Visit note: regional inspection service (dykes and pipelines)

They fly long patrols and are tired of swapping batteries, so they want a six-rotor petrol-electric drone that stays up for most of a shift. They expect to take, with two sister services, 40 a year. Repairs are done in their own workshop with a drill press, a saw and hand tools.

What they ask for:
- 20 kg at take-off and 14 kg dry. Petrol (5.2 kg at most, 7 litres) and payload (6 kg at most) share the rest, never both at their most.
- Five hours aloft with only the pilot's steerable camera aboard, in wind up to 8 m/s.
- A 48 V supply with 2.4 kW continuous, to suit their test gear.
- If the petrol side stops, two minutes of powered flight to get down.
- No more than 2.4 m over the turning propellers.
- It travels upright in a van bay 800 mm long, 700 mm wide and 950 mm high. One person readies it at the roadside without tools; loose items may travel beside it.
- Their instruments are up to 110 mm long fore and aft, and have four M4 holes on a 100 mm square. They look down.
- It lands on rough grass: 200 mm free under anything hot or fragile.
- Dust, dew and light drizzle.
- Someone on the ground must be able to cut all power to the rotors by hand.

Money: they compare us with battery craft, so our works cost should stay under 9,000 euros each.

Our side: we are a small aircraft builder with an ordinary workshop. Suppliers for castings, mouldings, composites, machining, printing, sheet metal, extrusions, welding and circuit boards are all within reach, as are the usual trade catalogues.

**Design reasoning**

**What 20 kg asks of six rotors**

Take-off weight is 196 N, so each rotor holds 32.7 N in hover. For gusts I want about twice that, and size each drive for 64 N: 6 × 64 / 196 = 1.96 times the weight. A hard landing I take as 3 g, with only two legs touching.

The motors stand on a 725 mm radius. In a hexagon the neighbours are then also 725 mm apart, and a stock 27 inch propeller (686 mm) leaves 39 mm between discs. The span is 2 × 725 + 686 = 2,136 mm. Going to the full 2.4 m would allow discs of about 770 mm and save some power, but it lengthens every arm by about 90 mm. I stay with the stock size.

At full thrust a propeller takes 795 W at 3,300 rpm, which is 2.3 N m. Torque follows thrust, so hover needs 1.2 N m. The motor gives 1.5 N m continuously and 2.3 N m for seconds, so there is reserve in hover and none at the top. It drives the propeller directly, without a reducer.

**Where the power comes from**

Hover power per rotor is 795 × (32.7/64)^1.5 = 290 W. With 85 % for motors and controllers and 55 W for the rest, the craft draws 6 × 290 / 0.85 + 55 = 2,100 W. A 2.4 kW starter generator covers that. It sits on the crankshaft of a 35 cm³ two-stroke, whose 2.2 N m at 12,000 rpm make 2.8 kW.

Full thrust needs about 117 A at 48 V, and the generator gives 49 A. Two six-cell packs in series supply the other 68 A through an 80 A fuse. They hold 2 × 22.2 V × 3.3 Ah = 147 Wh, and four fifths of that is three minutes of hover.

**Heat below, petrol above**

The silencer reaches about 350 °C. An engine inside the hub would need ducts and would heat tank and electronics. I hang it under the hub with the cylinder down, where a fan and a sheet cowl drive air through the fins. The tank sits above, centred on the craft's axis, so trim doesn't shift as it empties. The price is height: 510 mm legs keep the spark plug's cap 253 mm off the grass, and the craft stands 822 mm high.

**Keeping the engine's shaking out of the floor**

The hub is two 1.52 mm aluminium plates, 46 mm apart, with arm clamps and webs between. Engine mounts bolted to the bare floor would sit on a limp sheet. Two 20 × 15 × 1.5 mm box tubes carry them across to the arm clamps instead. Each has a second moment of area of about 3,170 mm⁴, against 29 mm⁴ for a 100 mm strip of the floor.

The cradle's brims lie between rubber halves on through bolts. The lower washers are 20 mm across and the brims' holes 12 mm, so the engine stays on if the rubber fails.

**Arms that come off**

Folding arms would hang their motors about 104 mm above the floor. A 343 mm blade can't hang from there, and six propellers turned level would run into each other, so the propellers would have to come off at every trip. Plug-in arms travel with their propellers on, and the remaining body measures 710 × 592 × 822 mm.

Each arm's turned ferrule slides 61.5 mm into a slit stub. A collar with a cam lever squeezes the stub, and a sprung 4 mm pin locks the arm. Power and signal plugs meet inside, behind an O-ring. Plug and socket are both turned half round on clockwise arms, so an arm goes home only in a stub of its own hand.

The tube is 30 × 1 mm in 7075. Its weakest place is the antenna lead's hole on two arms: 64 N × 380 mm = 24.3 N m, over 639 mm³ is 38 MPa, and about three times that at the hole's edge. At the root, two clamps 58 mm apart hold the stub. The outer one takes 64 × 585 / 58 = 646 N, or 323 N for each M3 bolt.

**Aluminium or carbon**

Carbon tubes, plates and dome would weigh about 1.75 kg at the drawn gauges instead of 3.05 kg, and bring the craft to about 14.3 kg dry. They also bring a dome mould, lay-up hours and repairs that the customer can't do. For the cost aim I drew it in aluminium, at 15.6 kg. That is engine group 4.1, batteries 1.0, motors 2.0, propellers 0.5, arms 2.9, dome 0.8, hub 1.6, tank 1.0, landing frame 0.6, and avionics with camera 1.1 kg. That misses the note's 14 kg, so tubes, plates and dome must be carbon and on average a sixth thinner, with ready-made spares in place of repairs. That only just reaches 14 kg, so the weight of the contactor, heat shield and stronger generator set I ask for below must come off elsewhere, and the whole be weighed. The sums for the arms above and the legs below hold for aluminium, and must be done again for the thinner carbon.

**Forty a year: no costly tools**

- Plates, webs, cowl, cradle and brackets are laser-cut, and bent where needed. That asks for one gauge per piece and open bends.
- The dome is spun from 0.76 mm sheet over a mandrel, then notched to drop over the arm stubs. The tank's drip tray is spun too.
- Legs, skids, cross rods and payload rails are one 12 × 1 mm tube, sawn and, except for the rails, cross-drilled. In aluminium, the customer can make spares. At 3 g on two legs a leg carries 314 N; as a pinned strut it buckles near 1,400 N.
- Frame joints, battery trays, sleeves, antenna clamps and covers are printed in nylon powder, since their shapes would otherwise need moulds.
- Clamps, collars and motor mounts are milled; ferrules, stubs and motor parts are turned. The mount's cap is sawn from an extruded profile.
- The tank is rotomoulded in HDPE with 3 mm walls; a blow mould wouldn't pay. Its turned neck is spin-welded on.

I buy the engine, generator and its controller, carburettor, ignition, fan, propellers, stators and magnet rings, bearings, speed controllers, flight controller, radio, satellite receiver, camera, batteries, connectors and fittings.

**Payload, camera and throttle**

Instruments bolt under a plate clamped to two rails, with the camera on its nose. Between engine and camera there are 116 mm. The camera's pan and tilt motors come with it, at 0.06 N m peak each. A servo of 0.3 N m peak moves the throttle through a parallel link with 14 mm arms, which gives 21 N in the link at mid-travel. The butterfly's own drag must be measured.

**Leads, fuel and the way to make it dead**

Each arm draws 795 / 0.85 / 48 = 19.5 A at full thrust, through 2.5 mm² leads and 40 A contacts inside the tube. Generator, batteries and bus each have a pole of one plug under the hub, and only its loop joins them. Pulled, it takes both sources off the rotors. A capped outlet under the hub, ahead of the silencer, brings the bus out for test gear through its own 60 A fuse on the distribution board, and is dead too once the plug is out. The gear's cable must be led forward, away from the exhaust. An ignition switch is also reached from under the hub, on the left; the plug is on the right.

Fuel runs down the outside of the dome to a shut-off valve and on to the carburettor. A self-sealing coupling lets the dome come off. The tray under the tank drains overboard, clear of the engine.

**Order of building and service**

The landing frame comes first. The floor is fitted out with switches, ignition, generator controller and engine set, and goes onto the legs. The distribution board, stubs, clamps, webs and deck follow; long bolts close the hub. Then come rails, camera, electronics, tray, tank, dome and arms, and the propellers last. For service, the hose comes off the elbow and the valve, and six rim screws free the dome, which lifts over the shut filler cap. With tank, tray and flight controller off, the distribution board comes out through a hatch in the deck.

**Check against the note**

- Take-off at 20 kg: met for lift and generator power, by calculation.
- Dry mass 14 kg: missed, 15.6 kg.
- Petrol and payload: missed. The tank holds 7 litres, but only 4.4 kg remain for both. Neither 6 kg of payload nor a full tank can fly within 20 kg. At 14 kg dry a full tank fits, but 6 kg of payload leaves no petrol; I must ask the buyer what flight that load needs.
- Five hours: to be tested, and doubtful. With 4.4 kg of petrol the mean draw is about 1,770 W, so the engine may burn only 0.5 kg per kWh delivered. Small two-strokes burn about that at the crank alone, so I expect a miss as drawn; at 14 kg dry, a full tank and 1,600 W allow 5.2 / (5 × 1.6) = 0.65 kg. If the generator turns 85 % of the crank's work into current, that is 0.55 kg at the crank, only a tenth above my guess, so the engine's burn must be measured first.
- Wind of 8 m/s: to be tested.
- 48 V and 2.4 kW: missed narrowly at the outlet; cooling on a hot day is to be tested. Without a socket this power would stay aboard, so the fused outlet gives it to other gear, on the ground with the arms off. The craft's own 55 W leave (2,400 - 55) / 48 = 49 A, which is 2 % short of 2.4 kW; a higher draw would drain the packs that the way down needs. At 85 % in the generator the engine's 2,765 W give only 2,350 W, so the set needs a generator of 2,455 W and about 2,890 W at the crank.
- Two minutes without the engine: met by calculation, about three with charged packs.
- Span: met, 2,136 mm.
- Van bay: met, 710 × 592 × 822 mm.
- No tools: met, with levers and sprung pins; the couplings' hold in bending is to be tested.
- Repairs in their own workshop: met as drawn for the rods, which need only saw and drill. Carbon tubes, plates and dome would be swapped for spares, and the buyer has yet to say whether that will do.
- Instruments: met for the holes and 110 mm length, but only 1 mm stays free to the panning camera and 5 mm to the hot engine, which moves on its rubber, and to the silencer behind a deep instrument. The rear two screws have just 11 mm above the plate, under the box tubes, so they go in with the plate off its rails. Before release, the holes must move forward and the camera further still, a heat shield stand behind the instrument, and the trim be worked out again.
- Ground clearance: met, 253 mm under the plug cap.
- Drizzle and dust: to be tested. The couplings are sealed. The floor has no windows, which would let spray and dust in, and the motor bearings have rubber seals, since shields alone leave a gap. A slit of 1 to 6 mm round the floor's edge lets dew drain, and the test must show how much spray it lets in.
- Power cut by hand: missed. The plug cuts everything, but the hand must reach in under propellers that turn about 0.55 m above the ground, so they should be stopped by radio first where possible. A contactor behind the plug must let a hand-held button cut the rotors from outside their reach, and stay shut if its signal is lost in flight. How it breaks 117 A at 48 V, its own radio link and a guard against a press in flight have yet to be worked out. Neither the carbon nor this contactor, nor any other change asked for above, is in the model below yet, and it can't be released without them.
- Cost: not costed. Aluminium, spun and laser-cut sheet, one rod size and printed joints serve it. Carbon adds to it, so a costing must come first.

One more weak spot: I estimate that mounts and deck resonate below 7,500 rpm, so the generator controller's governor must be set to run the engine up through that band without a pause, and to hold no speed in it. A run on the ground must first find where the band ends.

design.py (build123d, millimetres) builds the pieces and their assembly, and ends with product, the parts list, where each made piece names the folder of its shop programs. Its other words: bodies: what moves as one, the first standing still; joins: how the copies of a body hold; joints: a tree, each at 0 in the pose drawn; after: joints that move first; holds_by: the pair that keeps a setting, or hand, or load; loops: pins that close a linkage; cables: drawn only; order: each copy with the way it comes from, and how far; show: about six seconds of the product at work; comes_out: pulls right out; in_place: wound, tied or threaded where it sits; carries: the load of its use; yearly: how many are made in a year; spec: the ratings, loads, sizes and flows of such a product; drives: what moves each axis; tools: tool points with their payload; balances: it walks, flies, swims or balances. Part 1 of 4:

FILE: design.py
"""Six-rotor petrol-electric drone: 1530 mm over the motors, 20 kg at take-off; 14 kg dry in carbon, 15.6 kg as drawn.

Fuel (5.2 kg at most) and payload (6 kg at most) share what the take-off mass leaves: it never flies with both at their most.
The craft's own frame has x toward the nose, y to the left and z up from the floor.
An arm's frame has x outward along its tube; a motor's frame stands on its mount.
"""
import functools
import math

from build123d import *


# ---------------------------------------------------------------- layout
HEADING = -60
ARM_Z, MOTOR_R = 533, 725
ARM_ANGLES = [-30 + 60 * k for k in range(6)]
BLADE_ANGLES = [-0.5, -1.5, -4, 0, -1, -6]  # from the tangent of the motor circle
SENSES = [1, -1] * 3  # 1 turns anticlockwise, seen from above
LEVER_SIDES = [-1, -1, 1, 1, -1, 1]
ANTENNA_ARMS, PLAIN_ARMS = [2, 5], [0, 1, 3, 4]
CORNERS = [(1, 1), (-1, -1), (1, -1), (-1, 1)]
SKIN, LIGHT, THIN, MEDIUM, THICK = 0.76, 0.91, 1.52, 1.9, 2.28  # sheet gauges
BEND_R = 2.5

# ---------------------------------------------------------------- threads and standard parts
PITCH = {3: 0.5, 4: 0.7, 5: 0.8, 6: 1}
TAP_DRILL = {3: 2.5, 4: 3.3, 5: 4.2, 6: 5}
CLEAR = {3: 3.4, 4: 4.5, 5: 5.5}
CLINCH = {3: (4.2, 6.3, 1.5)}  # shank, body, height
CAP_HEAD = {3: (5.5, 3, 2.5), 4: (7, 4, 3), 5: (8.5, 5, 4)}  # ISO 4762: across, high, key
BUTTON_HEAD = {3: (5.7, 1.65, 2), 4: (7.6, 2.2, 2.5), 5: (9.5, 2.75, 3)}  # ISO 7380
LOCK_NUT = {3: (5.5, 2.4, 4), 4: (7, 3.2, 5), 5: (8, 4.7, 6.2), 8: (13, 6.8, 9.2)}  # ISO 10511: flats, hexagon, high
E_CLIP = {2.3: (6, 0.6, 1.94), 9: (18.5, 1.1, 7.63)}  # DIN 6799, by its groove: across, thick, gap
STANDOFF_D, STANDOFF_H = 4.2, 10
GROMMET_HOLE, GROMMET_BORE, GROMMET_D, GROMMET_LIP = 16, 12, 20, 1.5

# ---------------------------------------------------------------- dome
DOME_R, DOME_T = 215, SKIN
EQUATOR_Z, RIM_Z = 577, 508
CROWN_FLAT_R, CROWN_HOLE = 35, 62  # the dome lifts over the shut filler cap
CROWN_Z = EQUATOR_Z + math.sqrt(DOME_R ** 2 - CROWN_FLAT_R ** 2)
NOTCH_W = 43  # the cover drops over the arm stubs
RIM_SCREW_Z = 521
ELBOW_AZIMUTH, ELBOW_POLAR, ELBOW_REACH = 215, 13, 14
ELBOW_HOLE, ELBOW_HOLE_SHIFT = 25, 5  # lets the dome lift over the fuel elbow
ELBOW_SEAL_D, NECK_SEAL_D, FOAM_T = 32, 68, 6  # foam as cut, one layer at the neck and two at the elbow; the dome squeezes it by a quarter

# ---------------------------------------------------------------- hub
HUB_HALF = 23
BASE_TOP, DECK_Z = ARM_Z - HUB_HALF, ARM_Z + HUB_HALF
BASE_Z, DECK_TOP = BASE_TOP - THIN, DECK_Z + THIN
BASE_R, BASE_FLAT, DECK_R = 213, 208, 208
TAB_W, TAB_FACE, TAB_TOP = 16, 213.8, 528
TAB_ANGLES = [a + 30 for a in ARM_ANGLES]
ROOT_CLAMP_RADII = [140, 198]
ROOT_CLAMP_W, ROOT_CLAMP_T, ROOT_CLAMP_GAP, ROOT_BOLT_Y = 54, 8, 0.6, 23
SPACER_D, SPACER_THREAD, POST_THREAD = 8, 11.5, 9
WEB_ANGLES, WEB_R, WEB_L, WEB_TAB, WEB_TAB_AT, WEB_HOLE, WEB_HOLE_AT, WEB_PLAY = [60, 120, 240, 300], 189, 152, 12, 62, 26, 44, 0.25
IGNITION_GROMMET, DRAIN_AT = (48, -102), (-58, -145)
BASE_GROMMETS = [(98, 0), (-94, 20), (-94, -20), IGNITION_GROMMET, DRAIN_AT]
IGNITION_SWITCH_AT, ARMING_SWITCH_AT, VALVE_AT = (-55, 125), (-80, 118), (-118, -126)
BUSH_CLEAR, SWITCH_BUSH, SWITCH_DEPTH = 6.5, 8, 15
MAIN_PLUG_AT, MAIN_PLUG_HOLE, CHARGE_AT, CHARGE_HOLE, PANEL_SCREW_X, PANEL_BACK = (-62, -118), (28, 14), (-62, -96), (26, 10), 19, 10
MAIN_POLE_PITCH = 9
OUTLET_AT, OUTLET_HOLE, OUTLET_TAPS = (80, 112), (28, 14), [(22, 46), (31, 40)]  # its taps lie on the distribution board
GENERATOR_POLE, BATTERY_POLE, BUS_POLE = [(MAIN_PLUG_AT[0] + MAIN_POLE_PITCH * k, MAIN_PLUG_AT[1]) for k in (-1, 0, 1)]
WHIPS_AT = [(-186, 54), (-186, -54)]
HATCH_D, DECK_GROMMETS = 134, [(-100, 0), (-116, 28), (-116, -28)]  # the distribution board lifts out through the hatch
DECK_WINDOWS = [(105, 0, 48, 52), *[(40 * a, 100 * b, 44, 30) for a, b in CORNERS],
                *[(72 * a, 145 * b, 52, 26) for a, b in CORNERS]]  # x, y, long, wide
DECK_ARM_WINDOW = (169, 36, 30)  # radius, long, wide
WINDOW_R = 10

# ---------------------------------------------------------------- arm and coupling
STUB_D, STUB_BORE, STUB_ROOT, STUB_MOUTH = 38, 35.6, 132, 296
COUPLING_D, COUPLING_DEPTH, SLIT_W, SLIT_L = 35, 64, 3.2, 28  # inside the coupling
LEAD_IN_L, LEAD_IN_ANGLE, SHOULDER_D, SHOULDER_L = 2, 15, 32, 3
SLEEVE_D, SLEEVE_START, SLEEVE_FLANGE_D, SLEEVE_FLANGE_AT, SLEEVE_WALL = 42, 202, 50, 216.5, 1.5
SLEEVE_BOOT_D, SLEEVE_BOOT_END = 47, 240
COLLAR_D, COLLAR_W, COLLAR_EAR_W, COLLAR_EAR_H, COLLAR_STUD_Z, COLLAR_SLIT, COLLAR_FILLET = 47, 18, 22, 34, 28, 3, 3.5
COLLAR_AT = STUB_MOUTH - COLLAR_W
LOCK_THREAD, LOCK_LUG_W, LOCK_LUG_R, LOCK_PIN_D, LOCK_TIP_R, LOCK_STROKE, LOCK_BODY_H = 6, 12, 28, 4, 15.3, 3, 8  # indexing plunger under the collar
LOCK_AT, LOCK_HOLE = COLLAR_AT + COLLAR_W / 2, LOCK_PIN_D + 0.1
CAM_R, CAM_W, CAM_WASHER, CAM_THROW, CAM_SWING = 7, 14, 2, 0.6, 100
CAM_PIVOT = CAM_WASHER + CAM_R + CAM_THROW
FERRULE_D, FERRULE_IN, FERRULE_OUT, FERRULE_RING, FERRULE_NECK_D = COUPLING_D - 0.1, 61.5, 42, 3, 32
PLUG_D, PLUG_L, PLUG_FLANGE_D, PLUG_FLANGE_T, PLUG_PIN_AT, SOCKET_PIN_AT = 28, 14, 32, 2, 10.5, 7
CONTACT_D, CONTACT_L, PEG_D, PEG_L, PEG_R = 3, 8, 4, 12, 9
SEAL_GROOVE_D, SEAL_GROOVE_W, SEAL_AT = 31.5, 2.65, 4  # O-ring 31.5 x 2, squeezed by an eighth
PIN_D, KEY_PIN_AT = 3, 24  # back from the stub's mouth
PIN_SEAT, PIN_HOLE = PIN_D - 0.03, PIN_D + 0.03
TUBE_D, TUBE_WALL, GLUE_PLAY = 30, 1, 0.1
SOCKET_BACK, PLUG_BACK = STUB_MOUTH - COUPLING_DEPTH - PLUG_L, STUB_MOUTH - FERRULE_IN + PLUG_L
TUBE_START = PLUG_BACK + 0.5

# ---------------------------------------------------------------- motor mount (x from the motor's axis)
MOUNT_BACK, MOUNT_CLAMP_L, MOUNT_TIP, MOUNT_W, MOUNT_TIP_W, MOUNT_TAPER_AT = -87, 40, 34, 44, 26, 19
MOUNT_H, MOUNT_DECK, MOUNT_WALL, MOUNT_FLANGE, MOUNT_KEEL_W, MOUNT_CORNER = 17.5, 3, 2, 7, 31, 3.5
TUBE_END = MOUNT_BACK + MOUNT_CLAMP_L
TUBE_L = MOTOR_R + TUBE_END - TUBE_START
MOUNT_PIN_X, SADDLE_RUN_OUT = MOUNT_BACK + MOUNT_CLAMP_L / 2, 7
LEAD_WINDOW_L, LEAD_WINDOW_W, BAY_START, BAY_END, SHAFT_CLEAR = 20, 31, -36, 24, 20
CAP_D, CAP_FLANGE, CAP_GAP, CAP_SCREW_Y = 33.6, 4, 0.6, 19
CAP_SCREWS = [(MOUNT_PIN_X + 12 * a, CAP_SCREW_Y * b) for a, b in CORNERS]
COVER_SCREWS = [(TUBE_END + 5, CAP_SCREW_Y), (TUBE_END + 5, -CAP_SCREW_Y), (MOUNT_TIP - 5, 0)]
COVER_THREAD = 7.5
ESC_SIZE, ESC_X = (44, 26, 9), 0

# ---------------------------------------------------------------- motor (z from the mount's face)
MOTOR_D, MOTOR_H = 80, 32
MOTOR_PCD, MOTOR_THREAD = 35, 8.5  # 4 x M4
FOOT_D, FOOT_T, STATOR_SHOULDER_D, STATOR_BORE, TOWER_D, TOWER_H = 74, 2.5, 47, 44, 29, 22
FOOT_WINDOW, BASE_VENT_D, BASE_VENT_R = (25.5, 34, 66), 7, 17  # inner radius, outer radius, degrees
STATOR_D, STATOR_Z, STATOR_STACK, SLOTS, COIL_OVERHANG = 72, 8, 10, 36, 3
RING_BORE, RING_Z, RING_H, MAGNETS, AIR_GAP = 76.4, 6, 14, 42, 0.4
BEARING_BORE, BEARING_D, BEARING_W, BEARING_SPLIT = 12, 24, 6, 15.8  # ISO 15 size 6901
BALL_D, BEARING_SEAL_D, BEARING_LIP_D, BEARING_SPACER_L, BEARING_SEAT = 3.2, 20.6, 21.5, 9, BEARING_D - 0.02
UPPER_BEARING_Z = BEARING_W + BEARING_SPACER_L
BELL_UNDER, BELL_TOP, BELL_HUB_D, BELL_SPIGOT, BELL_SPIGOT_BORE = 22.5, 26.5, 29, 1.8, 73.8
BELL_WINDOWS, BELL_WINDOW_RADII, BELL_SPOKE, WINDOW_CORNER = 6, (23, 35.5), 3.5, 2.5
SHAFT_HEAD_D, SHAFT_HEAD_H, PILOT_D, PILOT_H = 14, 2, 10, 8
SHAFT_END, SHAFT_BORE, SHAFT_GROOVE_D, SHAFT_GROOVE_W = -3.5, 6.5, 9, 1.2
TIGHT, BOND_PLAY = 0.03, 0.05
PROP_PCD, PROP_HUB_H = 20, 12  # 4 x M3 round a 10 mm pilot

# ---------------------------------------------------------------- propeller, bought: moulded carbon, 684 x 280
# radius; leading and trailing edge across; their heights; thickness; land at each edge; camber
BLADE = [(20, 16, -16, 6, 6, 12, 12, 12, 0), (42, 16.5, -17.5, 6.6, 4.8, 10.5, 7, 8, 0),
         (57, 17, -25, 7.4, 1, 9, 3, 3, 0.6), (72, 17.5, -35, 7.8, -4, 7.8, 1.8, 1.6, 1.6),
         (100, 17.5, -45, 8.4, -8.4, 7, 1.6, 1.4, 2.5), (130, 17.5, -48, 8.5, -9, 6.4, 1.6, 1.4, 2.7),
         (150, 17.5, -46.5, 8.5, -7.6, 5.8, 1.6, 1.4, 2.6), (180, 17.5, -39, 8.5, -4.2, 5.2, 1.5, 1.4, 2.3),
         (210, 17, -33, 8.5, -1.7, 4.6, 1.5, 1.4, 2), (250, 16.5, -27.5, 8.5, 0.7, 4, 1.4, 1.4, 1.7),
         (290, 15.5, -24, 8.4, 2.3, 3.4, 1.4, 1.4, 1.4), (316, 13.5, -22, 8, 3, 3, 1.4, 1.4, 1),
         (330, 3.5, -22.5, 3.2, 0, 2.6, 1.4, 1.4, 0.5), (342, -14, -24, -7, -7.8, 2.2, 1.6, 1.6, 0)]
BLADE_STEPS = 40  # closer together toward root and tip

# ---------------------------------------------------------------- landing frame
ROD_D, ROD_WALL, ROD_PLAY = 12, 1, 0.2
TRACK, SKID_Z, SKID_L = 520, 10, 710
LEG_TOP_X, LEG_TOP_Y = 105, 158  # under the hub's webs
LEG_L, ROD_START, ROD_HOLE_AT = 510, 11, 16
CROSS_ROD_L = TRACK - 2 * ROD_START
JOINT_D, JOINT_L, JOINT_BRANCH_D, JOINT_BRANCH_L, JOINT_FLATS, SKID_BOLT_X = 20, 40, 19, 35, 17, 14.5
LEG_FLANGE_T, LEG_FLANGE_D, LEG_EAR_D, LEG_SCREW_Y = 5, 28, 13, 17
LEG_RUN = Vector(LEG_TOP_X - TRACK / 2, LEG_TOP_Y - TRACK / 2, BASE_Z - SKID_Z)
LEG_LEAN = math.degrees(math.acos(LEG_RUN.Z / LEG_RUN.length))
LEG_AZIMUTH = math.degrees(math.atan2(-LEG_RUN.Y, -LEG_RUN.X))
LEG_SHORT = LEG_RUN.length - ROD_START - LEG_L

# ---------------------------------------------------------------- satellite antennas
ANTENNA_R, ANTENNA_W, ANTENNA_CORNER, ANTENNA_Z, ANTENNA_H, ANTENNA_WALL = 340, 76, 5, 88, 17, 1.6
ANTENNA_POST_X, ANTENNA_POST_Y, ANTENNA_POST_D, ANTENNA_STEM_D, ANTENNA_THREAD = 16.5, 19.5, 8, 6.5, 9
ANTENNA_CLAMP_T, ANTENNA_CLAMP_W, ANTENNA_CLAMP_IN, ANTENNA_CLAMP_OUT = 10, 49, 10, 19
ANTENNA_STEM_END = 1 - ANTENNA_CLAMP_IN
ANTENNA_FRAME, ANTENNA_PANEL, ANTENNA_NOTCH_R, ANTENNA_NOTCH_Z = 46, 38, 5, 10.5
ANTENNA_SCREW, COAX_HOLE, COAX_AT, PATCH_SIZE, PATCH_NECK = 31, 5, 345, (30, 30, 10), 5

# ---------------------------------------------------------------- fuel, 7 litres
TANK_R, TANK_Z, TANK_WALL, TANK_CROWN_R, TANK_CORNER, TANK_SHOULDER = 150, 637, 3, 205, 8, 6
SUMP_R, SUMP_FLAT_R, SUMP_DEPTH = 126, 22, 12  # a conical floor inside a flat foot
NECK_D, NECK_PITCH, NECK_TOP, NECK_THREAD, NECK_BORE = 50, 3, 814, 20, 38  # M50 x 3
NECK_SEAT_Z, NECK_FLANGE_D, NECK_FLANGE_T, NECK_PILOT_D = 778.5, 70, 5.5, 42
FILLER_D, FILLER_H, FILLER_TOP, FILLER_RELIEF, GASKET_T, VENT_THREAD = 60, 24, 6, 5, 2, 6
TANK_PAD_T, PAD_SCREW_HOLE, TRAY_R, TRAY_LIP, TRAY_BEND, DRAIN_D, DRAIN_DROP = 3, 8, 152.5, 9, 3, 4, 6
TRAY_Z = TANK_Z - TANK_PAD_T - SKIN
STRAP_W, STRAP_T, TANK_STRAP_Y = 20, 1.5, 74
STRAP_SEAT_R, STRAP_SEAT_DRAFT, STRAP_SEAT_CORNER, STRAP_SEAT_LIP = 179, 45, 3, 7
BUSH_HOLE, BUSH_BORE, BUSH_D, BUSH_STEM, ELBOW_D, ELBOW_OUTLET_Z = 10, 6, 14, 6.8, 10, 14
HOSE_D, NIPPLE_D, NIPPLE_L, BARB_D, QUICK_COUPLING_L, CLIP_W = 6, 4, 10, 4.8, 14, 4
SENSOR_POLAR, SENSOR_L, HOLDER_RISE = 20, 144, 4.5

# ---------------------------------------------------------------- generator set (from the crank's centre)
CRANK_Z, CRANK_D, PORT_Z, PORT_SCREW, PORT_H = 410, 12, -72, 15.5, 22
PAD_Z, PAD_SCREWS, SIDE_Y, SIDE_SCREWS = 52, [(20 * a, 16 * b) for a, b in CORNERS], 38, [(13, 10), (13, -10)]
FIN_SIZE, FIN_T, FIN_PITCH, FINS, HEAD_Z = (76, 80), 1.5, 5, 16, -125
INTAKE_Y, INSULATOR_T, INSULATOR_W, INSULATOR_SEAT, CARB_L, SILENCER_Y, SILENCER_W = -43, 12, 44, 6.5, 28, 48, 44
CARB_Y, CARB_NIPPLE = INTAKE_Y - INSULATOR_T, (-16, -62, PORT_Z - 16)
THROTTLE_Y, THROTTLE_ARM, THROTTLE_SWING, LINK_L, LINK_W, LINK_X, LINK_PLAY = -65, 14, 75, 55, 7, -20.5, 0.2
CLIP_AT = LINK_PLAY - LINK_X
SERVO_Z, SERVO_CASE, SERVO_SCREWS, SERVO_FACE = PORT_Z + LINK_L, (30, 16, 34), [-13.5, 29.5], -4
BRACKET_Z, BRACKET_END, BRACKET_REACH = (-36, 18), 22, -79
SHIELD_Z, SHIELD_TOP, SHIELD_X, SHIELD_ROOT, SHIELD_Y = -28, 17, (-60, 40), -20, (54, 98)
COWL_X, COWL_Y, COWL_Z, COWL_BEND = (-60, 20), 40.5, (-126, -53), 2  # inside
COWL_FLAP_END, COWL_EAR, COWL_SCREWS = -39.5, (-30, -38), [(-22, -43), (12, -43), (-26, -102)]
FAN_X, FAN_Z, FAN_W, FAN_T, FAN_PITCH, FAN_BORE = COWL_X[0] - MEDIUM, sum(COWL_Z) / 2, 60, 38, 50, 57
IGNITION_AT, IGNITION_SIZE, IGNITION_SCREW_X = (100, -114), (48, 40, 22), 30  # under the base plate
PICKUP_AT, PICKUP_THREAD, PICKUP_LUG_X, PICKUP_TIP_X, PICKUP_L = (-33, 33), 8, (-40, -32), -46, 26
LEAD_OUT_ANGLE, LEAD_OUT_R, LEAD_OUT_END = 65, 63, 6
GENERATOR_D, GENERATOR_PCD, GENERATOR_FACE = 96, 40, -52
BEARER_L, BEARER_W, BEARER_H, BEARER_WALL, BEARER_CORNER, BEARER_MITRE = 280, 20, 15, 1.5, 0.5, 60  # extruded box tube under the base plate
MOUNTS_X, SLEEVE_HOLE = (25, -60), 8.1
RUBBER_D, RUBBER_FREE, RUBBER_NECK, MOUNT_SLEEVE_D, MOUNT_SLEEVE_L, SNUBBER_T = 20, 12, 12, 8, 38, 1.5
RUBBER_H = (MOUNT_SLEEVE_L + BEARER_WALL - BEARER_H - THICK) / 2  # each half, drawn down to the sleeve
CRADLE_X, CRADLE_FLOOR_W, CRADLE_W, CRADLE_WINDOW = (-72, 37), 60, 122, (-48, 28, 30)
CONTROLLER_X, CONTROLLER_SIZE = -156, (84, 76, 32)
CONTROLLER_SCREWS = [(CONTROLLER_X + 34 * a, 28 * b) for a, b in CORNERS]
FILTER_Y, FILTER_L, FILTER_D, FILTER_TIP_D, CORE_D, CORE_L, CORE_FLOOR = CARB_Y - CARB_L, 74, 72, 64, 46, 66, 4
VENTURI_D, CORE_HOLE, CORE_HOLE_ROWS, CORE_HOLE_ANGLES = 16, 15, [17, 38], range(0, 360, 60)
LID_THREAD, LID_PITCH, LID_SPIGOT, LID_RELIEF, LID_H, LID_HOLLOW = 42, 1.5, 10, 2.65, 6, 34  # M42 x 1.5
CORE_BORE = LID_THREAD - 1.6
FOAM_BORE = CORE_D - 1  # stretched over the cage

# ---------------------------------------------------------------- payload
RAIL_Y, RAIL_Z, RAIL_X = 77.5, 495, (-198, 222)
HANGER_X, HANGER_W, HANGER_T, HANGER_R, HANGER_SCREW, HANGER_THREAD = 160, 30, 6, 11.5, 11, 7.5
RAIL_CLAMP_W, RAIL_CLAMP_T, RAIL_CLAMP_UNDER, RAIL_CLAMP_OVER, RAIL_CLAMP_SCREW, RAIL_CLAMP_SLIT = 26, 8, 13, 8.5, 9.5, 1.5
RAIL_CLAMP_X = [56, HANGER_X + HANGER_T / 2 + GROMMET_LIP + RAIL_CLAMP_T / 2]
PAYLOAD_TOP = RAIL_Z - RAIL_CLAMP_UNDER
PAYLOAD_Z = PAYLOAD_TOP - THIN
PAYLOAD_X, PAYLOAD_W, PAYLOAD_NOSE_R, PAYLOAD_WINDOW = (44, 176), 184, 21, (76, 76)
PAYLOAD_CENTRE, PAYLOAD_PITCH = 100, 100  # 4 x M4; a load 110 long fits between engine and camera
CAMERA_X, CAMERA_Z, CAMERA_D = 191, 436, 70
CAMERA_SCREWS = [(CAMERA_X + 10 * a, 10 * b) for a, b in CORNERS]

# ---------------------------------------------------------------- electrics
BOARD_T, BOARD_HOLE = 1.6, 3.2
BUS_BOARD_R, BUS_BOARD_HOLES = 62, [(30 * a, 30 * b) for a, b in CORNERS]
BUS_OUTLET_L, BUS_TAPS = 14, [(12, 36), (-12, 36)]
BUS_PLUS, BUS_BATTERY_MINUS, BUS_GENERATOR_MINUS = (-44, -8), (46, 0), (-44, 8)
MODULE_X, MODULE_SIZE = 102, (72, 84)
MODULE_PLUGS = {"bus": (-30.5, 25), "5 V A": (-31, 2), "5 V B": (-31, -8), "signals": (-31, -20), "switch": (-16, -36), "ignition": (-2, -36), "camera": (16, -36)}
PLUG_PITCH, SPARE_POLES = 2.5, {"ignition": 2, "camera": 1}  # JST XH; plus and minus are the first two poles
MODULE_HOLES = [(31 * a, 37 * b) for a, b in CORNERS]
BATTERY_SIZE, BATTERY_Y, BATTERY_TRAY_WALL, BATTERY_TRAY_H, BATTERY_SCREW_X = (138, 44, 42), 100, 2, 14, 77
BATTERY_STRAP_Y = BATTERY_SIZE[1] / 2 + BATTERY_TRAY_WALL + 0.5
DAMPERS_AT, DAMPER_NECK, DAMPER_H = [(56 * a, 56 * b) for a, b in CORNERS], 6, 12
PILOT_PLATE, PILOT_ARM_W, AUTOPILOT_SIZE = (80, 48), 13, (76, 44, 22)
RADIO_X, RADIO_SIZE, RECEIVER_X, RECEIVER_SIZE = -166, (55, 70, 16), 176, (40, 50, 14)
RADIO_FACE = RADIO_X + RADIO_SIZE[0] / 2
FUSE_AT, FUSE_SIZE, FUSE_SCREW_X = (-94, 64), (20, 42, 18), 13.5
CURRENT_SENSOR_AT, CURRENT_SENSOR_SIZE, CURRENT_SENSOR_EYE = (92, 66), (24, 12, 30), 18

BOTTOM = (Align.CENTER, Align.CENTER, Align.MIN)
TOP = (Align.CENTER, Align.CENTER, Align.MAX)
CUT = Mode.SUBTRACT
FLIP, ALONG_X, ALONG_Y = Rot(180, 0, 0), Rot(0, 90, 0), Rot(-90, 0, 0)


# ================================================================ sketch helpers
def polar(radius, degrees):
    return radius * math.cos(math.radians(degrees)), radius * math.sin(math.radians(degrees))


def turned(point, degrees):
    """A point of the plane, turned about the origin."""
    c, s = polar(1, degrees)
    return point[0] * c - point[1] * s, point[0] * s + point[1] * c


def half_section(points):
    """A closed outline of (radius, z) points, to be revolved about Z."""
    with BuildSketch(Plane.XZ) as outline:
        with BuildLine():
            Polyline(*points, close=True)
        make_face()
    return outline.sketch


def folded(plane, points, thickness, radius=BEND_R):
    """The section of a bent sheet along its middle line."""
    with BuildSketch(plane) as outline:
        with BuildLine():
            FilletPolyline(*points, radius=radius + thickness / 2)
        trace(line_width=thickness)
    return outline.sketch


def sector_window(inner, outer, degrees, spoke=0):
    """A window between two radii, centred on +x, with round corners; a spoke narrows it on both sides."""
    apex = spoke / 2 / math.sin(math.radians(degrees / 2))
    with BuildSketch() as window:
        Circle(outer)
        Circle(inner, mode=CUT)
        rays = [polar(3 * outer, a) for a in (-degrees / 2, degrees / 2)]
        Polygon((apex, 0), *[(apex + x, y) for x, y in rays], align=None, mode=Mode.INTERSECT)
        fillet(window.vertices(), WINDOW_CORNER)
    return window.sketch


def pilot_depth(size, depth):
    return depth + 3 * PITCH[size]


@functools.cache
def tapped_hole(size, depth):
    """A blind thread down from z = 0, with the rest of its drilled hole."""
    core, floor = TAP_DRILL[size] / 2, pilot_depth(size, depth)
    with BuildPart() as hole:
        revolve(half_section([(0, 0), (size / 2, 0), (size / 2, -depth), (core, -depth), (core, -floor), (0, -floor - 0.6 * core)]), Axis.Z)
    return hole.part


def round_pattern(diameter, count=4, start=45):
    return [polar(diameter / 2, start + 360 * k / count) for k in range(count)]


POST_BOLTS = [(0, -1), (1, 1), (2, 1), (3, -1), (4, 1), (5, 1)]  # arm and side of the inner root bolts that carry the tank's posts
POSTS_AT = [turned((ROOT_CLAMP_RADII[0], ROOT_BOLT_Y * s), ARM_ANGLES[k]) for k, s in POST_BOLTS]
ROOT_BOLTS = [turned((r, ROOT_BOLT_Y * s), a) for a in ARM_ANGLES for r in ROOT_CLAMP_RADII for s in (1, -1)]
BEARER_ENDS = [(1, -1), (0, 1), (3, 1), (4, -1)]  # arm and side of the inner root bolts that carry the engine's bearers
BEARER_BOLTS = [turned((ROOT_CLAMP_RADII[0], ROOT_BOLT_Y * s), ARM_ANGLES[k]) for k, s in BEARER_ENDS]
BEARER_BOLT_X, BEARER_Y = BEARER_BOLTS[0]
MOUNTS_AT = [(x, BEARER_Y * s) for x in MOUNTS_X for s in (1, -1)]
NUT_BOLTS = [bolt for bolt in ROOT_BOLTS if bolt not in POSTS_AT + BEARER_BOLTS]
ROOT_DOWELS = [polar(r, a) for r in ROOT_CLAMP_RADII for a in ARM_ANGLES]
SPACERS_AT = [((LEG_TOP_X + x) * a, (LEG_TOP_Y + y) * b)
              for x, y in (turned((0, s * LEG_SCREW_Y), LEG_AZIMUTH) for s in (-1, 1)) for a, b in CORNERS]
WEB_SLOTS = [Rot(0, 0, a) * Pos(WEB_R, WEB_TAB_AT * s) for a in WEB_ANGLES for s in (1, -1)]
HANGERS_AT = [(HANGER_X * a, RAIL_Y * b) for a, b in CORNERS]
HANGER_SCREWS = [(x, y + HANGER_SCREW * s) for x, y in HANGERS_AT for s in (1, -1)]
RAIL_CLAMPS_AT = [(x, RAIL_Y * s) for x in RAIL_CLAMP_X for s in (1, -1)]
RAIL_CLAMP_SCREWS = [(x, y + RAIL_CLAMP_SCREW * s) for x, y in RAIL_CLAMPS_AT for s in (1, -1)]
PAYLOAD_HOLES = [(PAYLOAD_CENTRE + PAYLOAD_PITCH / 2 * a, PAYLOAD_PITCH / 2 * b) for a, b in CORNERS]
RAIL_STOPS_AT = [(-RAIL_CLAMP_X[1], RAIL_Y * s) for s in (1, -1)]  # behind the rear hangers, as the plate's clamps are before the front ones
DECK_NUTS = [(BATTERY_SCREW_X * a, BATTERY_Y * b) for a, b in CORNERS] + [(FUSE_AT[0] + FUSE_SCREW_X * s, FUSE_AT[1]) for s in (1, -1)]
PANEL_SCREWS = [(x + PANEL_SCREW_X * s, y) for x, y in (MAIN_PLUG_AT, CHARGE_AT, OUTLET_AT) for s in (1, -1)]
IGNITION_SCREWS = [(IGNITION_AT[0] + IGNITION_SCREW_X * s, IGNITION_AT[1]) for s in (1, -1)]
MODULE_STANDOFFS = [(MODULE_X + x, y) for x, y in MODULE_HOLES]
ANTENNA_POSTS = [(ANTENNA_POST_X * a, ANTENNA_POST_Y * b) for a, b in CORNERS]
ANTENNA_SCREWS = [(ANTENNA_SCREW * a, ANTENNA_SCREW * b) for a, b in CORNERS]
FAN_SCREWS = [(FAN_PITCH / 2 * a, FAN_Z + FAN_PITCH / 2 * b) for a, b in CORNERS]
ON_SPHERE = Rot(0, 0, ELBOW_AZIMUTH) * Rot(0, ELBOW_POLAR, 0)  # from the dome's centre toward the fuel elbow
TO_ELBOW_HOLE = ON_SPHERE * Rot(0, math.degrees(ELBOW_HOLE_SHIFT / DOME_R), 0)
TO_SENSOR = Rot(0, SENSOR_POLAR, 0)


# ================================================================ dome and hub
def dome_section(radius):
    """Everything inside a skin of that radius; z = 0 at the equator."""
    skirt, crown = RIM_Z - EQUATOR_Z, CROWN_Z - EQUATOR_Z - (DOME_R - radius)
    edge = math.sqrt(radius ** 2 - crown ** 2)
    with BuildSketch(Plane.XZ) as outline:
        with BuildLine():
            Polyline((edge, crown), (0, crown), (0, skirt), (radius, skirt), (radius, 0))
            RadiusArc((edge, crown), (radius, 0), radius)
        make_face()
    return outline.sketch


def make_dome():
    with BuildPart() as dome:
        revolve(dome_section(DOME_R), Axis.Z)
        revolve(dome_section(DOME_R - DOME_T), Axis.Z, mode=CUT)
        Cylinder(CROWN_HOLE / 2, DOME_R, align=BOTTOM, mode=CUT)
        for angle in ARM_ANGLES[:3]:
            with BuildSketch(Plane.YZ.rotated((0, 0, angle))):
                with Locations((0, ARM_Z - EQUATOR_Z - NOTCH_W)):
                    SlotCenterToCenter(2 * NOTCH_W, NOTCH_W, rotation=90)
            extrude(amount=DOME_R + 1, both=True, mode=CUT)
        with Locations([Pos(0, 0, RIM_SCREW_Z - EQUATOR_Z) * Rot(0, 0, a) * ALONG_X for a in TAB_ANGLES[:3]]):
            Cylinder(CLEAR[3] / 2, 2 * DOME_R + 2, mode=CUT)
        with Locations(TO_ELBOW_HOLE):
            Cylinder(ELBOW_HOLE / 2, DOME_R + 1, align=BOTTOM, mode=CUT)
    return dome.part


def base_plate_outline():
    with BuildSketch() as plate:
        Circle(BASE_R)
        RegularPolygon(BASE_FLAT, 6, major_radius=False, rotation=30, mode=Mode.INTERSECT)
        for spot, hole in ((MAIN_PLUG_AT, MAIN_PLUG_HOLE), (CHARGE_AT, CHARGE_HOLE), (OUTLET_AT, OUTLET_HOLE)):
            with Locations(spot):
                RectangleRounded(*hole, 1, mode=CUT)
        with Locations(WEB_SLOTS):
            Rectangle(THIN + WEB_PLAY, WEB_TAB + WEB_PLAY, mode=CUT)
        for size, spots in [(CLEAR[3], ROOT_BOLTS + HANGER_SCREWS + PANEL_SCREWS), (CLEAR[4], SPACERS_AT + CONTROLLER_SCREWS),
                            (PIN_D + 0.1, ROOT_DOWELS), (CLINCH[3][0], IGNITION_SCREWS),
                            (CLEAR[5], MOUNTS_AT + [VALVE_AT]), (STANDOFF_D, BUS_BOARD_HOLES), (GROMMET_HOLE, BASE_GROMMETS),
                            (BUSH_CLEAR, [IGNITION_SWITCH_AT, ARMING_SWITCH_AT, *WHIPS_AT])]:
            with Locations(*spots):
                Circle(size / 2, mode=CUT)
    return plate.sketch


def make_base_plate():
    """Closes the dome underneath; six tabs take the rim screws."""
    with BuildPart() as tab:
        middle = TAB_FACE - THIN / 2
        extrude(folded(Plane.XZ, [(BASE_FLAT, THIN / 2), (middle, THIN / 2), (middle, TAB_TOP - BASE_Z)], THIN), TAB_W / 2, both=True)
        with Locations(Pos(middle, 0, RIM_SCREW_Z - BASE_Z) * ALONG_X):
            Cylinder(CLINCH[3][0] / 2, 2 * THIN, mode=CUT)
    with BuildPart() as plate:
        extrude(base_plate_outline(), THIN)
        with Locations([Rot(0, 0, a) for a in TAB_ANGLES]):
            add(tab.part)
    return plate.part


def make_deck_plate():
    with BuildPart() as plate:
        with BuildSketch():
            Circle(DECK_R)
            for x, y, long, wide in DECK_WINDOWS:
                with Locations((x, y)):
                    RectangleRounded(long, wide, WINDOW_R, mode=CUT)
            with PolarLocations(DECK_ARM_WINDOW[0], 6, ARM_ANGLES[0]):
                RectangleRounded(*DECK_ARM_WINDOW[1:], WINDOW_R, mode=CUT)
            with Locations(*[(0, BATTERY_Y * a + (BATTERY_STRAP_Y + STRAP_T / 2) * b) for a, b in CORNERS]):
                SlotOverall(STRAP_W + 5, 2 * STRAP_T, mode=CUT)
            with Locations(WEB_SLOTS):
                Rectangle(THIN + WEB_PLAY, WEB_TAB + WEB_PLAY, mode=CUT)
            for size, spots in [(CLEAR[3], ROOT_BOLTS), (CLEAR[4], SPACERS_AT), (DAMPER_NECK, DAMPERS_AT),
                                (CLINCH[3][0], DECK_NUTS), (STANDOFF_D, MODULE_STANDOFFS), (GROMMET_HOLE, DECK_GROMMETS), (HATCH_D, [(0, 0)])]:
                with Locations(*spots):
                    Circle(size / 2, mode=CUT)
        extrude(amount=THIN)
    return plate.part


def make_hub_web():
    """Stands over a leg between base and deck, and takes its load to the arm clamps on both sides."""
    with BuildPart() as web:
        with BuildSketch():
            Rectangle(WEB_L, 2 * HUB_HALF)
            with GridLocations(2 * WEB_TAB_AT, 0, 2, 1):
                Rectangle(WEB_TAB, DECK_TOP - BASE_Z)
            with GridLocations(2 * WEB_HOLE_AT, 0, 2, 1):
                Circle(WEB_HOLE / 2, mode=CUT)
        extrude(amount=THIN)
    return web.part


def make_root_clamp():
    """One half; the stub's axis is Z, and the flat back lies toward -y. In the lower halves a dowel stands in the middle hole."""
    with BuildPart() as clamp:
        with BuildSketch():
            with Locations((0, -HUB_HALF)):
                Rectangle(ROOT_CLAMP_W, HUB_HALF - ROOT_CLAMP_GAP / 2, align=(Align.CENTER, Align.MIN))
            Circle(STUB_D / 2, mode=CUT)
        extrude(amount=ROOT_CLAMP_T / 2, both=True)
        with Locations([Pos(ROOT_BOLT_Y * s, 0, 0) * ALONG_Y for s in (1, -1)]):
            Cylinder(CLEAR[3] / 2, 2 * HUB_HALF, mode=CUT)
        with Locations(ALONG_Y):
            Cylinder(PIN_SEAT / 2, 2 * HUB_HALF, mode=CUT)
    return clamp.part


def make_hub_spacer():
    with BuildPart() as spacer:
        Cylinder(SPACER_D / 2, 2 * HUB_HALF, align=BOTTOM)
        chamfer(spacer.edges().filter_by(GeomType.CIRCLE), 0.4)
        with Locations(Pos(0, 0, 2 * HUB_HALF), FLIP):
            add(tapped_hole(4, SPACER_THREAD), mode=CUT)
    return spacer.part


def make_tank_post():
    """Is the nut of a root bolt, and so stands on an arm clamp."""
    with BuildPart() as post:
        Cylinder(SPACER_D / 2, TRAY_Z - DECK_TOP, align=BOTTOM)
        chamfer(post.edges().filter_by(GeomType.CIRCLE), 0.4)
        with Locations(Pos(0, 0, TRAY_Z - DECK_TOP), FLIP):
            add(tapped_hole(3, POST_THREAD), mode=CUT)
    return post.part


# ================================================================ arms (round pieces: z outward, -x up)
SOCKET_SEAT = SOCKET_BACK - STUB_MOUTH
STUB_COUPLING = [(COUPLING_D / 2 + LEAD_IN_L * math.tan(math.radians(LEAD_IN_ANGLE)), 0), (COUPLING_D / 2, -LEAD_IN_L), (COUPLING_D / 2, SOCKET_SEAT),
                 (SHOULDER_D / 2, SOCKET_SEAT)]
STUB_INNER_END = [(STUB_BORE / 2, STUB_ROOT - STUB_MOUTH), (STUB_BORE / 2, SOCKET_SEAT - SHOULDER_L), (SHOULDER_D / 2, SOCKET_SEAT - SHOULDER_L)]
STUB_HOLES = [(LOCK_HOLE, LOCK_AT - STUB_MOUTH), (PIN_SEAT, -COUPLING_DEPTH - SOCKET_PIN_AT), (PIN_HOLE, ROOT_CLAMP_RADII[0] - STUB_MOUTH)]


def make_arm_stub():
    """z = 0 at the mouth. The slit lets the collar squeeze it, and keys the arm; the socket stops on the shoulder.

    Three holes lie opposite the slit: for the lock's pin, the socket's pin, and the dowel that clocks the stub to the hub.
    """
    with BuildPart() as stub:
        revolve(half_section([(STUB_D / 2, STUB_ROOT - STUB_MOUTH), (STUB_D / 2, 0), *STUB_COUPLING, *STUB_INNER_END[::-1]]), Axis.Z)
        with BuildSketch(Plane.YZ):
            SlotOverall(2 * SLIT_L, SLIT_W, rotation=90)
        extrude(amount=-STUB_D, mode=CUT)
        for size, z in STUB_HOLES:
            with Locations(Pos(0, 0, z) * ALONG_X):
                Cylinder(size / 2, STUB_D, align=BOTTOM, mode=CUT)
    return stub.part


def make_stub_sleeve():
    """Bonded at both ends and hollow between; its flange covers the top of the dome's notch, and a thicker boot follows it."""
    bore, outside, boot = STUB_D / 2 + 0.15, SLEEVE_D / 2, SLEEVE_BOOT_D / 2
    flange, step, length = [r - SLEEVE_START for r in (SLEEVE_FLANGE_AT, SLEEVE_BOOT_END, COLLAR_AT)]
    with BuildPart() as sleeve:
        revolve(half_section([(bore + 0.5, 0), (outside, 0), (outside, flange), (SLEEVE_FLANGE_D / 2, flange), (SLEEVE_FLANGE_D / 2, flange + 2),
                              (boot, flange + 4), (boot, step), (outside + 0.5, step + 2), (outside + 0.5, length - 1), (outside - 0.5, length), (bore, length),
                              (bore, length - 8), (outside - 1, length - 10), (outside - 1, step + 1), (boot - SLEEVE_WALL, step - 1),
                              (boot - SLEEVE_WALL, flange + 4), (bore, flange + 1), (bore, 0.5)]), Axis.Z)
    return sleeve.part


def collar_outline():
    with BuildSketch() as outline:
        Circle(COLLAR_D / 2)
        Rectangle(COLLAR_EAR_W, COLLAR_EAR_H, align=(Align.CENTER, Align.MIN))
        Rectangle(LOCK_LUG_W, LOCK_LUG_R, align=(Align.CENTER, Align.MAX))
        fillet(outline.vertices().filter_by_position(Axis.Y, 1, COLLAR_D / 2) + outline.vertices().filter_by_position(Axis.Y, -COLLAR_D / 2, -1), COLLAR_FILLET)
        chamfer(outline.vertices().group_by(Axis.Y)[-1] + outline.vertices().group_by(Axis.Y)[0], 1)
    return outline.sketch


def make_clamp_collar():
    """The lug opposite its slit carries the lock, whose pin never leaves the stub's wall and so keeps the collar on."""
    with BuildPart() as collar:
        extrude(collar_outline(), COLLAR_W)
        Cylinder(STUB_D / 2, COLLAR_W, align=BOTTOM, mode=CUT)
        Box(COLLAR_SLIT, COLLAR_EAR_H, COLLAR_W, align=(Align.CENTER, Align.MIN, Align.MIN), mode=CUT)
        with Locations(Pos(0, COLLAR_STUD_Z, COLLAR_W / 2) * ALONG_X):
            Cylinder(CLEAR[5] / 2, COLLAR_D, mode=CUT)
        with Locations(Pos(0, 0, COLLAR_W / 2) * ALONG_Y):
            Cylinder(LOCK_THREAD / 2, LOCK_LUG_R, align=TOP, mode=CUT)
    return collar.part


FERRULE_HOLES = [(PIN_SEAT, -KEY_PIN_AT, -1), (LOCK_HOLE, LOCK_AT - STUB_MOUTH, 1), (PIN_SEAT, PLUG_PIN_AT - FERRULE_IN, 1)]  # size, z, side


def make_ferrule():
    """z = 0 at the ring that stops on the stub's mouth. The key pin stands on top; the lock's hole and the plug's pin lie underneath."""
    outside, neck, nose, seat, floor = FERRULE_D / 2, FERRULE_NECK_D / 2, -FERRULE_IN, (TUBE_D + GLUE_PLAY) / 2, TUBE_START - STUB_MOUTH
    with BuildPart() as ferrule:
        revolve(half_section([(PLUG_D / 2, nose), (outside - 1, nose), (outside, nose + 2), (outside, 0), (STUB_D / 2, 0), (STUB_D / 2, FERRULE_RING),
                              (neck + 1, FERRULE_RING), (neck, FERRULE_RING + 4), (neck, FERRULE_OUT), (seat + 0.3, FERRULE_OUT),
                              (seat, FERRULE_OUT - 0.5), (seat, floor), (PLUG_D / 2, floor)]), Axis.Z)
        with BuildSketch(Plane.XY.offset(nose + SEAL_AT)):
            Circle(STUB_D / 2)
            Circle(SEAL_GROOVE_D / 2, mode=CUT)
        extrude(amount=SEAL_GROOVE_W, mode=CUT)
        for size, z, side in FERRULE_HOLES:
            with Locations(Pos(0, 0, z) * Rot(0, 90 * side, 0)):
                Cylinder(size / 2, STUB_D, align=BOTTOM, mode=CUT)
    return ferrule.part


def make_arm_tube():
    """One hole takes the coupling's key pin, the other the dowel that keeps the motor upright."""
    with BuildPart() as tube:
        Cylinder(TUBE_D / 2, TUBE_L, align=BOTTOM)
        Cylinder(TUBE_D / 2 - TUBE_WALL, TUBE_L, align=BOTTOM, mode=CUT)
        with Locations(Pos(0, 0, STUB_MOUTH - KEY_PIN_AT - TUBE_START) * ALONG_X * FLIP, Pos(0, 0, TUBE_L - MOUNT_CLAMP_L / 2) * ALONG_X):
            Cylinder((PIN_D + 0.1) / 2, TUBE_D, align=BOTTOM, mode=CUT)
    return tube.part


def make_antenna_tube():
    """An arm tube with a hole underneath for the antenna's lead."""
    plain = make_arm_tube()
    with BuildPart() as tube:
        add(plain)
        with Locations(Pos(0, 0, COAX_AT - TUBE_START) * ALONG_X):
            Cylinder(COAX_HOLE / 2, TUBE_D, align=BOTTOM, mode=CUT)
    return tube.part


def mount_outline(back, inset=0, front=MOUNT_TIP):
    """The mount's plan from x = back on, drawn in by the inset."""
    side, slope = MOUNT_W / 2 - inset, (MOUNT_W - MOUNT_TIP_W) / 2 / (MOUNT_TIP - MOUNT_TAPER_AT)
    tip = side - slope * (front - MOUNT_TAPER_AT)
    with BuildSketch() as outline:
        Polygon((back, -side), (MOUNT_TAPER_AT, -side), (front, -tip), (front, tip), (MOUNT_TAPER_AT, side), (back, side), align=None)
        fillet(outline.vertices().filter_by_position(Axis.X, 0, MOUNT_TIP), MOUNT_CORNER)
    return outline.sketch


def lead_window():
    with BuildSketch() as window:
        with Locations((TUBE_END + LEAD_WINDOW_L / 2, 0)):
            RectangleRounded(LEAD_WINDOW_L, LEAD_WINDOW_W, MOUNT_CORNER)
    return window.sketch


def controller_bay():
    plan, window = mount_outline(BAY_START, MOUNT_WALL, BAY_END), lead_window()
    with BuildSketch() as bay:
        add(plan)
        fillet(bay.vertices().group_by(Axis.X)[0], MOUNT_CORNER)
        add(window)
    return bay.sketch


def make_motor_mount():
    """A saddle for the tube, a deck for the motor, and a bay for the speed controller under it."""
    with BuildPart() as mount:
        extrude(mount_outline(MOUNT_BACK), -MOUNT_H)
        extrude(Plane.XY.offset(-MOUNT_H) * controller_bay(), MOUNT_H - MOUNT_DECK, mode=CUT)
        extrude(lead_window(), -MOUNT_DECK, mode=CUT)
        with BuildSketch(Plane.XY.offset(-MOUNT_H)):
            with Locations(*[(MOUNT_BACK, (MOUNT_KEEL_W + MOUNT_W) / 2 * s) for s in (1, -1)]):
                RectangleRounded(2 * MOUNT_CLAMP_L, MOUNT_W, MOUNT_CORNER)
        extrude(amount=MOUNT_H - MOUNT_FLANGE, mode=CUT)
        with Locations(Pos(MOUNT_BACK, 0, 0) * ALONG_X):
            Cylinder(TUBE_D / 2, MOUNT_CLAMP_L + SADDLE_RUN_OUT, align=BOTTOM, mode=CUT)
        for size, spots in [(SHAFT_CLEAR, [(0, 0)]), (CLEAR[4], round_pattern(MOTOR_PCD)), (3, CAP_SCREWS), (PIN_SEAT, [(MOUNT_PIN_X, 0)])]:
            with Locations(*spots):
                Cylinder(size / 2, MOUNT_H, align=TOP, mode=CUT)
        with Locations([Pos(x, y, -MOUNT_H) * FLIP for x, y in COVER_SCREWS]):
            add(tapped_hole(3, COVER_THREAD), mode=CUT)
    return mount.part


def mount_cap_section():
    with BuildSketch() as profile:
        Circle(CAP_D / 2)
        Rectangle(MOUNT_W, 2 * (CAP_GAP + CAP_FLANGE))
        Circle(TUBE_D / 2, mode=CUT)
        split(bisect_by=Plane.XZ.offset(-CAP_GAP), keep=Keep.BOTTOM)
    return profile.sketch


def make_mount_cap():
    with BuildPart() as cap:
        extrude(Plane.YZ.offset(MOUNT_BACK) * mount_cap_section(), MOUNT_CLAMP_L, dir=(1, 0, 0))
        with Locations(*CAP_SCREWS):
            Cylinder(CLEAR[3] / 2, CAP_D, mode=CUT)
    return cap.part


def make_mount_cover():
    """Also the speed controller's heat spreader; the fourth hole drains the bay."""
    with BuildPart() as cover:
        extrude(mount_outline(TUBE_END), LIGHT)
        with Locations(*COVER_SCREWS, (BAY_START, 0)):
            Hole(CLEAR[3] / 2)
    return cover.part


# ================================================================ motors and propellers
MOTOR_BASE_OUTSIDE = [(FOOT_D / 2, 0), (FOOT_D / 2, FOOT_T), (STATOR_SHOULDER_D / 2, FOOT_T), (STATOR_SHOULDER_D / 2, STATOR_Z),
                      ((STATOR_BORE - BOND_PLAY) / 2, STATOR_Z), ((STATOR_BORE - BOND_PLAY) / 2, STATOR_Z + STATOR_STACK - 0.5),
                      (STATOR_BORE / 2 - 0.5, STATOR_Z + STATOR_STACK), (TOWER_D / 2, STATOR_Z + STATOR_STACK), (TOWER_D / 2, TOWER_H)]
MOTOR_BASE_INSIDE = [(BEARING_SEAT / 2 + 0.4, 0), (BEARING_SEAT / 2, 0.4), (BEARING_SEAT / 2, UPPER_BEARING_Z + BEARING_W),
                     (BEARING_LIP_D / 2, UPPER_BEARING_Z + BEARING_W), (BEARING_LIP_D / 2, TOWER_H)]
RING_TOP = RING_Z + RING_H
BELL_CROWN = [(BELL_HUB_D / 2, MOTOR_H), (BELL_HUB_D / 2, BELL_TOP + 2), (BELL_HUB_D / 2 + 2, BELL_TOP + 0.5), (BELL_WINDOW_RADII[0] - 1, BELL_TOP),
              (MOTOR_D / 2 - 1.5, BELL_UNDER + 2), (MOTOR_D / 2, BELL_UNDER + 0.5), (MOTOR_D / 2, RING_TOP)]
BELL_RIM = [((RING_BORE - BOND_PLAY) / 2 - 0.3, RING_TOP - BELL_SPIGOT), ((RING_BORE - BOND_PLAY) / 2, RING_TOP - BELL_SPIGOT + 0.3),
            ((RING_BORE - BOND_PLAY) / 2, RING_TOP), (MOTOR_D / 2, RING_TOP)]
BELL_BORE = BEARING_BORE - TIGHT

SHAFT_OUTSIDE = [(BEARING_BORE / 2 - 0.5, SHAFT_END), (BEARING_BORE / 2, SHAFT_END + 0.5), (BEARING_BORE / 2, MOTOR_H - SHAFT_HEAD_H),
                 (SHAFT_HEAD_D / 2, MOTOR_H - SHAFT_HEAD_H), (SHAFT_HEAD_D / 2, MOTOR_H), (PILOT_D / 2 - 0.05, MOTOR_H),
                 (PILOT_D / 2 - 0.05, MOTOR_H + PILOT_H - 0.8), (PILOT_D / 2 - 0.85, MOTOR_H + PILOT_H)]


def make_motor_base():
    """Both bearings go in from below, against the lip that takes the thrust."""
    with BuildPart() as base:
        revolve(half_section(MOTOR_BASE_OUTSIDE + MOTOR_BASE_INSIDE[::-1]), Axis.Z)
        window = sector_window(*FOOT_WINDOW)
        with BuildSketch():
            with PolarLocations(0, 4):
                add(window)
        extrude(amount=FOOT_T, mode=CUT)
        with PolarLocations(BASE_VENT_R, 4):
            Cylinder(BASE_VENT_D / 2, STATOR_Z + STATOR_STACK - 3, align=BOTTOM, mode=CUT)
        with Locations([Pos(x, y) * FLIP for x, y in round_pattern(MOTOR_PCD)]):
            add(tapped_hole(4, MOTOR_THREAD), mode=CUT)
    return base.part


def make_bearing_spacer():
    with BuildPart() as spacer:
        Cylinder(BEARING_SEAT / 2 - 0.05, BEARING_SPACER_L, align=BOTTOM)
        Hole(BEARING_LIP_D / 2)
    return spacer.part


def make_motor_bell():
    with BuildPart() as bell:
        head = SHAFT_HEAD_D / 2 + 0.1
        revolve(half_section([*BELL_CROWN, *BELL_RIM[-2::-1], (BELL_SPIGOT_BORE / 2, RING_TOP - BELL_SPIGOT), (BELL_SPIGOT_BORE / 2, BELL_UNDER),
                              (BELL_BORE / 2, BELL_UNDER), (BELL_BORE / 2, MOTOR_H - SHAFT_HEAD_H), (head, MOTOR_H - SHAFT_HEAD_H), (head, MOTOR_H)]), Axis.Z)
        window = sector_window(*BELL_WINDOW_RADII, 360 / BELL_WINDOWS, BELL_SPOKE)
        with BuildSketch():
            with PolarLocations(0, BELL_WINDOWS):
                add(window)
            with Locations(*round_pattern(PROP_PCD)):
                Circle(3 / 2)
        extrude(amount=MOTOR_H, mode=CUT)
    return bell.part


def make_motor_shaft():
    """Hollow, and pressed into the bell; the thrust goes from its head to the clip in its groove, and its pilot centres the propeller."""
    with BuildPart() as shaft:
        bore = [(0, MOTOR_H + 0.3 * SHAFT_BORE), (SHAFT_BORE / 2, MOTOR_H), (SHAFT_BORE / 2, SHAFT_END)]
        revolve(half_section([*bore, *SHAFT_OUTSIDE, (0, MOTOR_H + PILOT_H)]), Axis.Z)
        with BuildSketch(Plane.XY.offset(-E_CLIP[SHAFT_GROOVE_D][1])):
            Circle(BEARING_BORE)
            Circle(SHAFT_GROOVE_D / 2, mode=CUT)
        extrude(amount=SHAFT_GROOVE_W, mode=CUT)
    return shaft.part


def make_propeller_plate():
    """Spreads the screws' force over the hub."""
    with BuildPart() as plate:
        Cylinder(BELL_HUB_D / 2, MEDIUM, align=BOTTOM)
        Hole(PILOT_D / 2)
        with Locations(*round_pattern(PROP_PCD)):
            Hole(CLEAR[3] / 2)
    return plate.part


def blade_row(radius):
    """The blade's sizes at any radius, on curves that never overshoot the listed rows."""
    rates = [[(v - u) / (b[0] - a[0]) for u, v in zip(a, b)] for a, b in zip(BLADE, BLADE[1:])]
    slopes = [[1] + [0] * 8, *([2 * p * q / (p + q) if p * q > 0 else 0 for p, q in zip(a, b)] for a, b in zip(rates, rates[1:])), rates[-1]]
    k = max(i for i, row in enumerate(BLADE[:-1]) if row[0] <= radius)
    step = BLADE[k + 1][0] - BLADE[k][0]
    t = (radius - BLADE[k][0]) / step
    return [(1 + 2 * t) * (1 - t) ** 2 * a + t * (1 - t) ** 2 * step * p + t * t * (3 - 2 * t) * b + t * t * (t - 1) * step * q
            for a, b, p, q in zip(BLADE[k], BLADE[k + 1], slopes[k], slopes[k + 1])]


def blade_section(radius):
    _, lead, trail, lead_z, trail_z, thick, lead_land, trail_land, camber = blade_row(radius)
    upper, lower = [], []
    for u in [(k / 8) ** 1.5 for k in range(9)]:
        land = lead_land + (trail_land - lead_land) * u
        half = (land + (thick - land) * 3.07 * u ** 0.6 * (1 - u) ** 1.15) / 2
        y, z = lead + (trail - lead) * u, lead_z + (trail_z - lead_z) * u + 4 * camber * u * (1 - u)
        upper.append(Vector(radius, y, z + half))
        lower.append(Vector(radius, y, z - half))
    steps = list(range(9))
    return Face(Wire([Edge.make_spline(upper, parameters=steps), Edge.make_line(upper[-1], lower[-1]),
                      Edge.make_spline(lower[::-1], parameters=steps), Edge.make_line(lower[0], upper[0])]))


@functools.cache
def make_propeller_ccw():
    root, tip = BLADE[0][0], BLADE[-1][0]
    with BuildPart() as blade:
        loft([blade_section(root + (tip - root) * math.sin(math.pi / 2 * k / BLADE_STEPS) ** 2) for k in range(BLADE_STEPS + 1)])
    with BuildPart() as propeller:
        Box(2 * root, 2 * BLADE[0][1], PROP_HUB_H, align=BOTTOM)
        with PolarLocations(0, 2):
            add(blade.part)
        Cylinder(PILOT_D / 2, PROP_HUB_H, align=BOTTOM, mode=CUT)
        with Locations(*round_pattern(PROP_PCD)):
            Cylinder(CLEAR[3] / 2, PROP_HUB_H, align=BOTTOM, mode=CUT)
    return propeller.part


def make_propeller_cw():
    other = make_propeller_ccw()
    with BuildPart() as propeller:
        add(other)
        mirror(about=Plane.XZ, mode=Mode.REPLACE)
    return propeller.part


# ================================================================ landing frame and rails
def drilled_rod(length, holes):
    """A 12 mm tube along z, with cross holes along y."""
    with BuildPart() as rod:
        Cylinder(ROD_D / 2, length, align=BOTTOM)
        Hole(ROD_D / 2 - ROD_WALL)
        for z in holes:
            with Locations(Pos(0, 0, z) * ALONG_Y):
                Cylinder(CLEAR[3] / 2, 2 * ROD_D, mode=CUT)
    return rod.part


LEG_HOLES = [ROD_HOLE_AT, LEG_L - ROD_HOLE_AT]
CROSS_ROD_HOLES = [ROD_HOLE_AT, CROSS_ROD_L - ROD_HOLE_AT]
SKID_HOLES = [SKID_L / 2 + (TRACK / 2 + SKID_BOLT_X) * s for s in (-1, 1)]


def make_leg():
    return drilled_rod(LEG_L, LEG_HOLES)


def make_cross_rod():
    return drilled_rod(CROSS_ROD_L, CROSS_ROD_HOLES)


def make_skid():
    return drilled_rod(SKID_L, SKID_HOLES)


def make_payload_rail():
    return drilled_rod(RAIL_X[1] - RAIL_X[0], [])


@functools.cache
def bolt_seats():
    """A cross hole along y, with a flat for the head and one for the nut."""
    with BuildPart() as seats:
        with Locations(ALONG_Y):
            Cylinder(CLEAR[3] / 2, JOINT_FLATS)
        with Locations(Pos(0, JOINT_FLATS / 2, 0) * ALONG_Y, Pos(0, -JOINT_FLATS / 2, 0) * ALONG_Y * FLIP):
            Cylinder(4, 2, align=BOTTOM)
    return seats.part
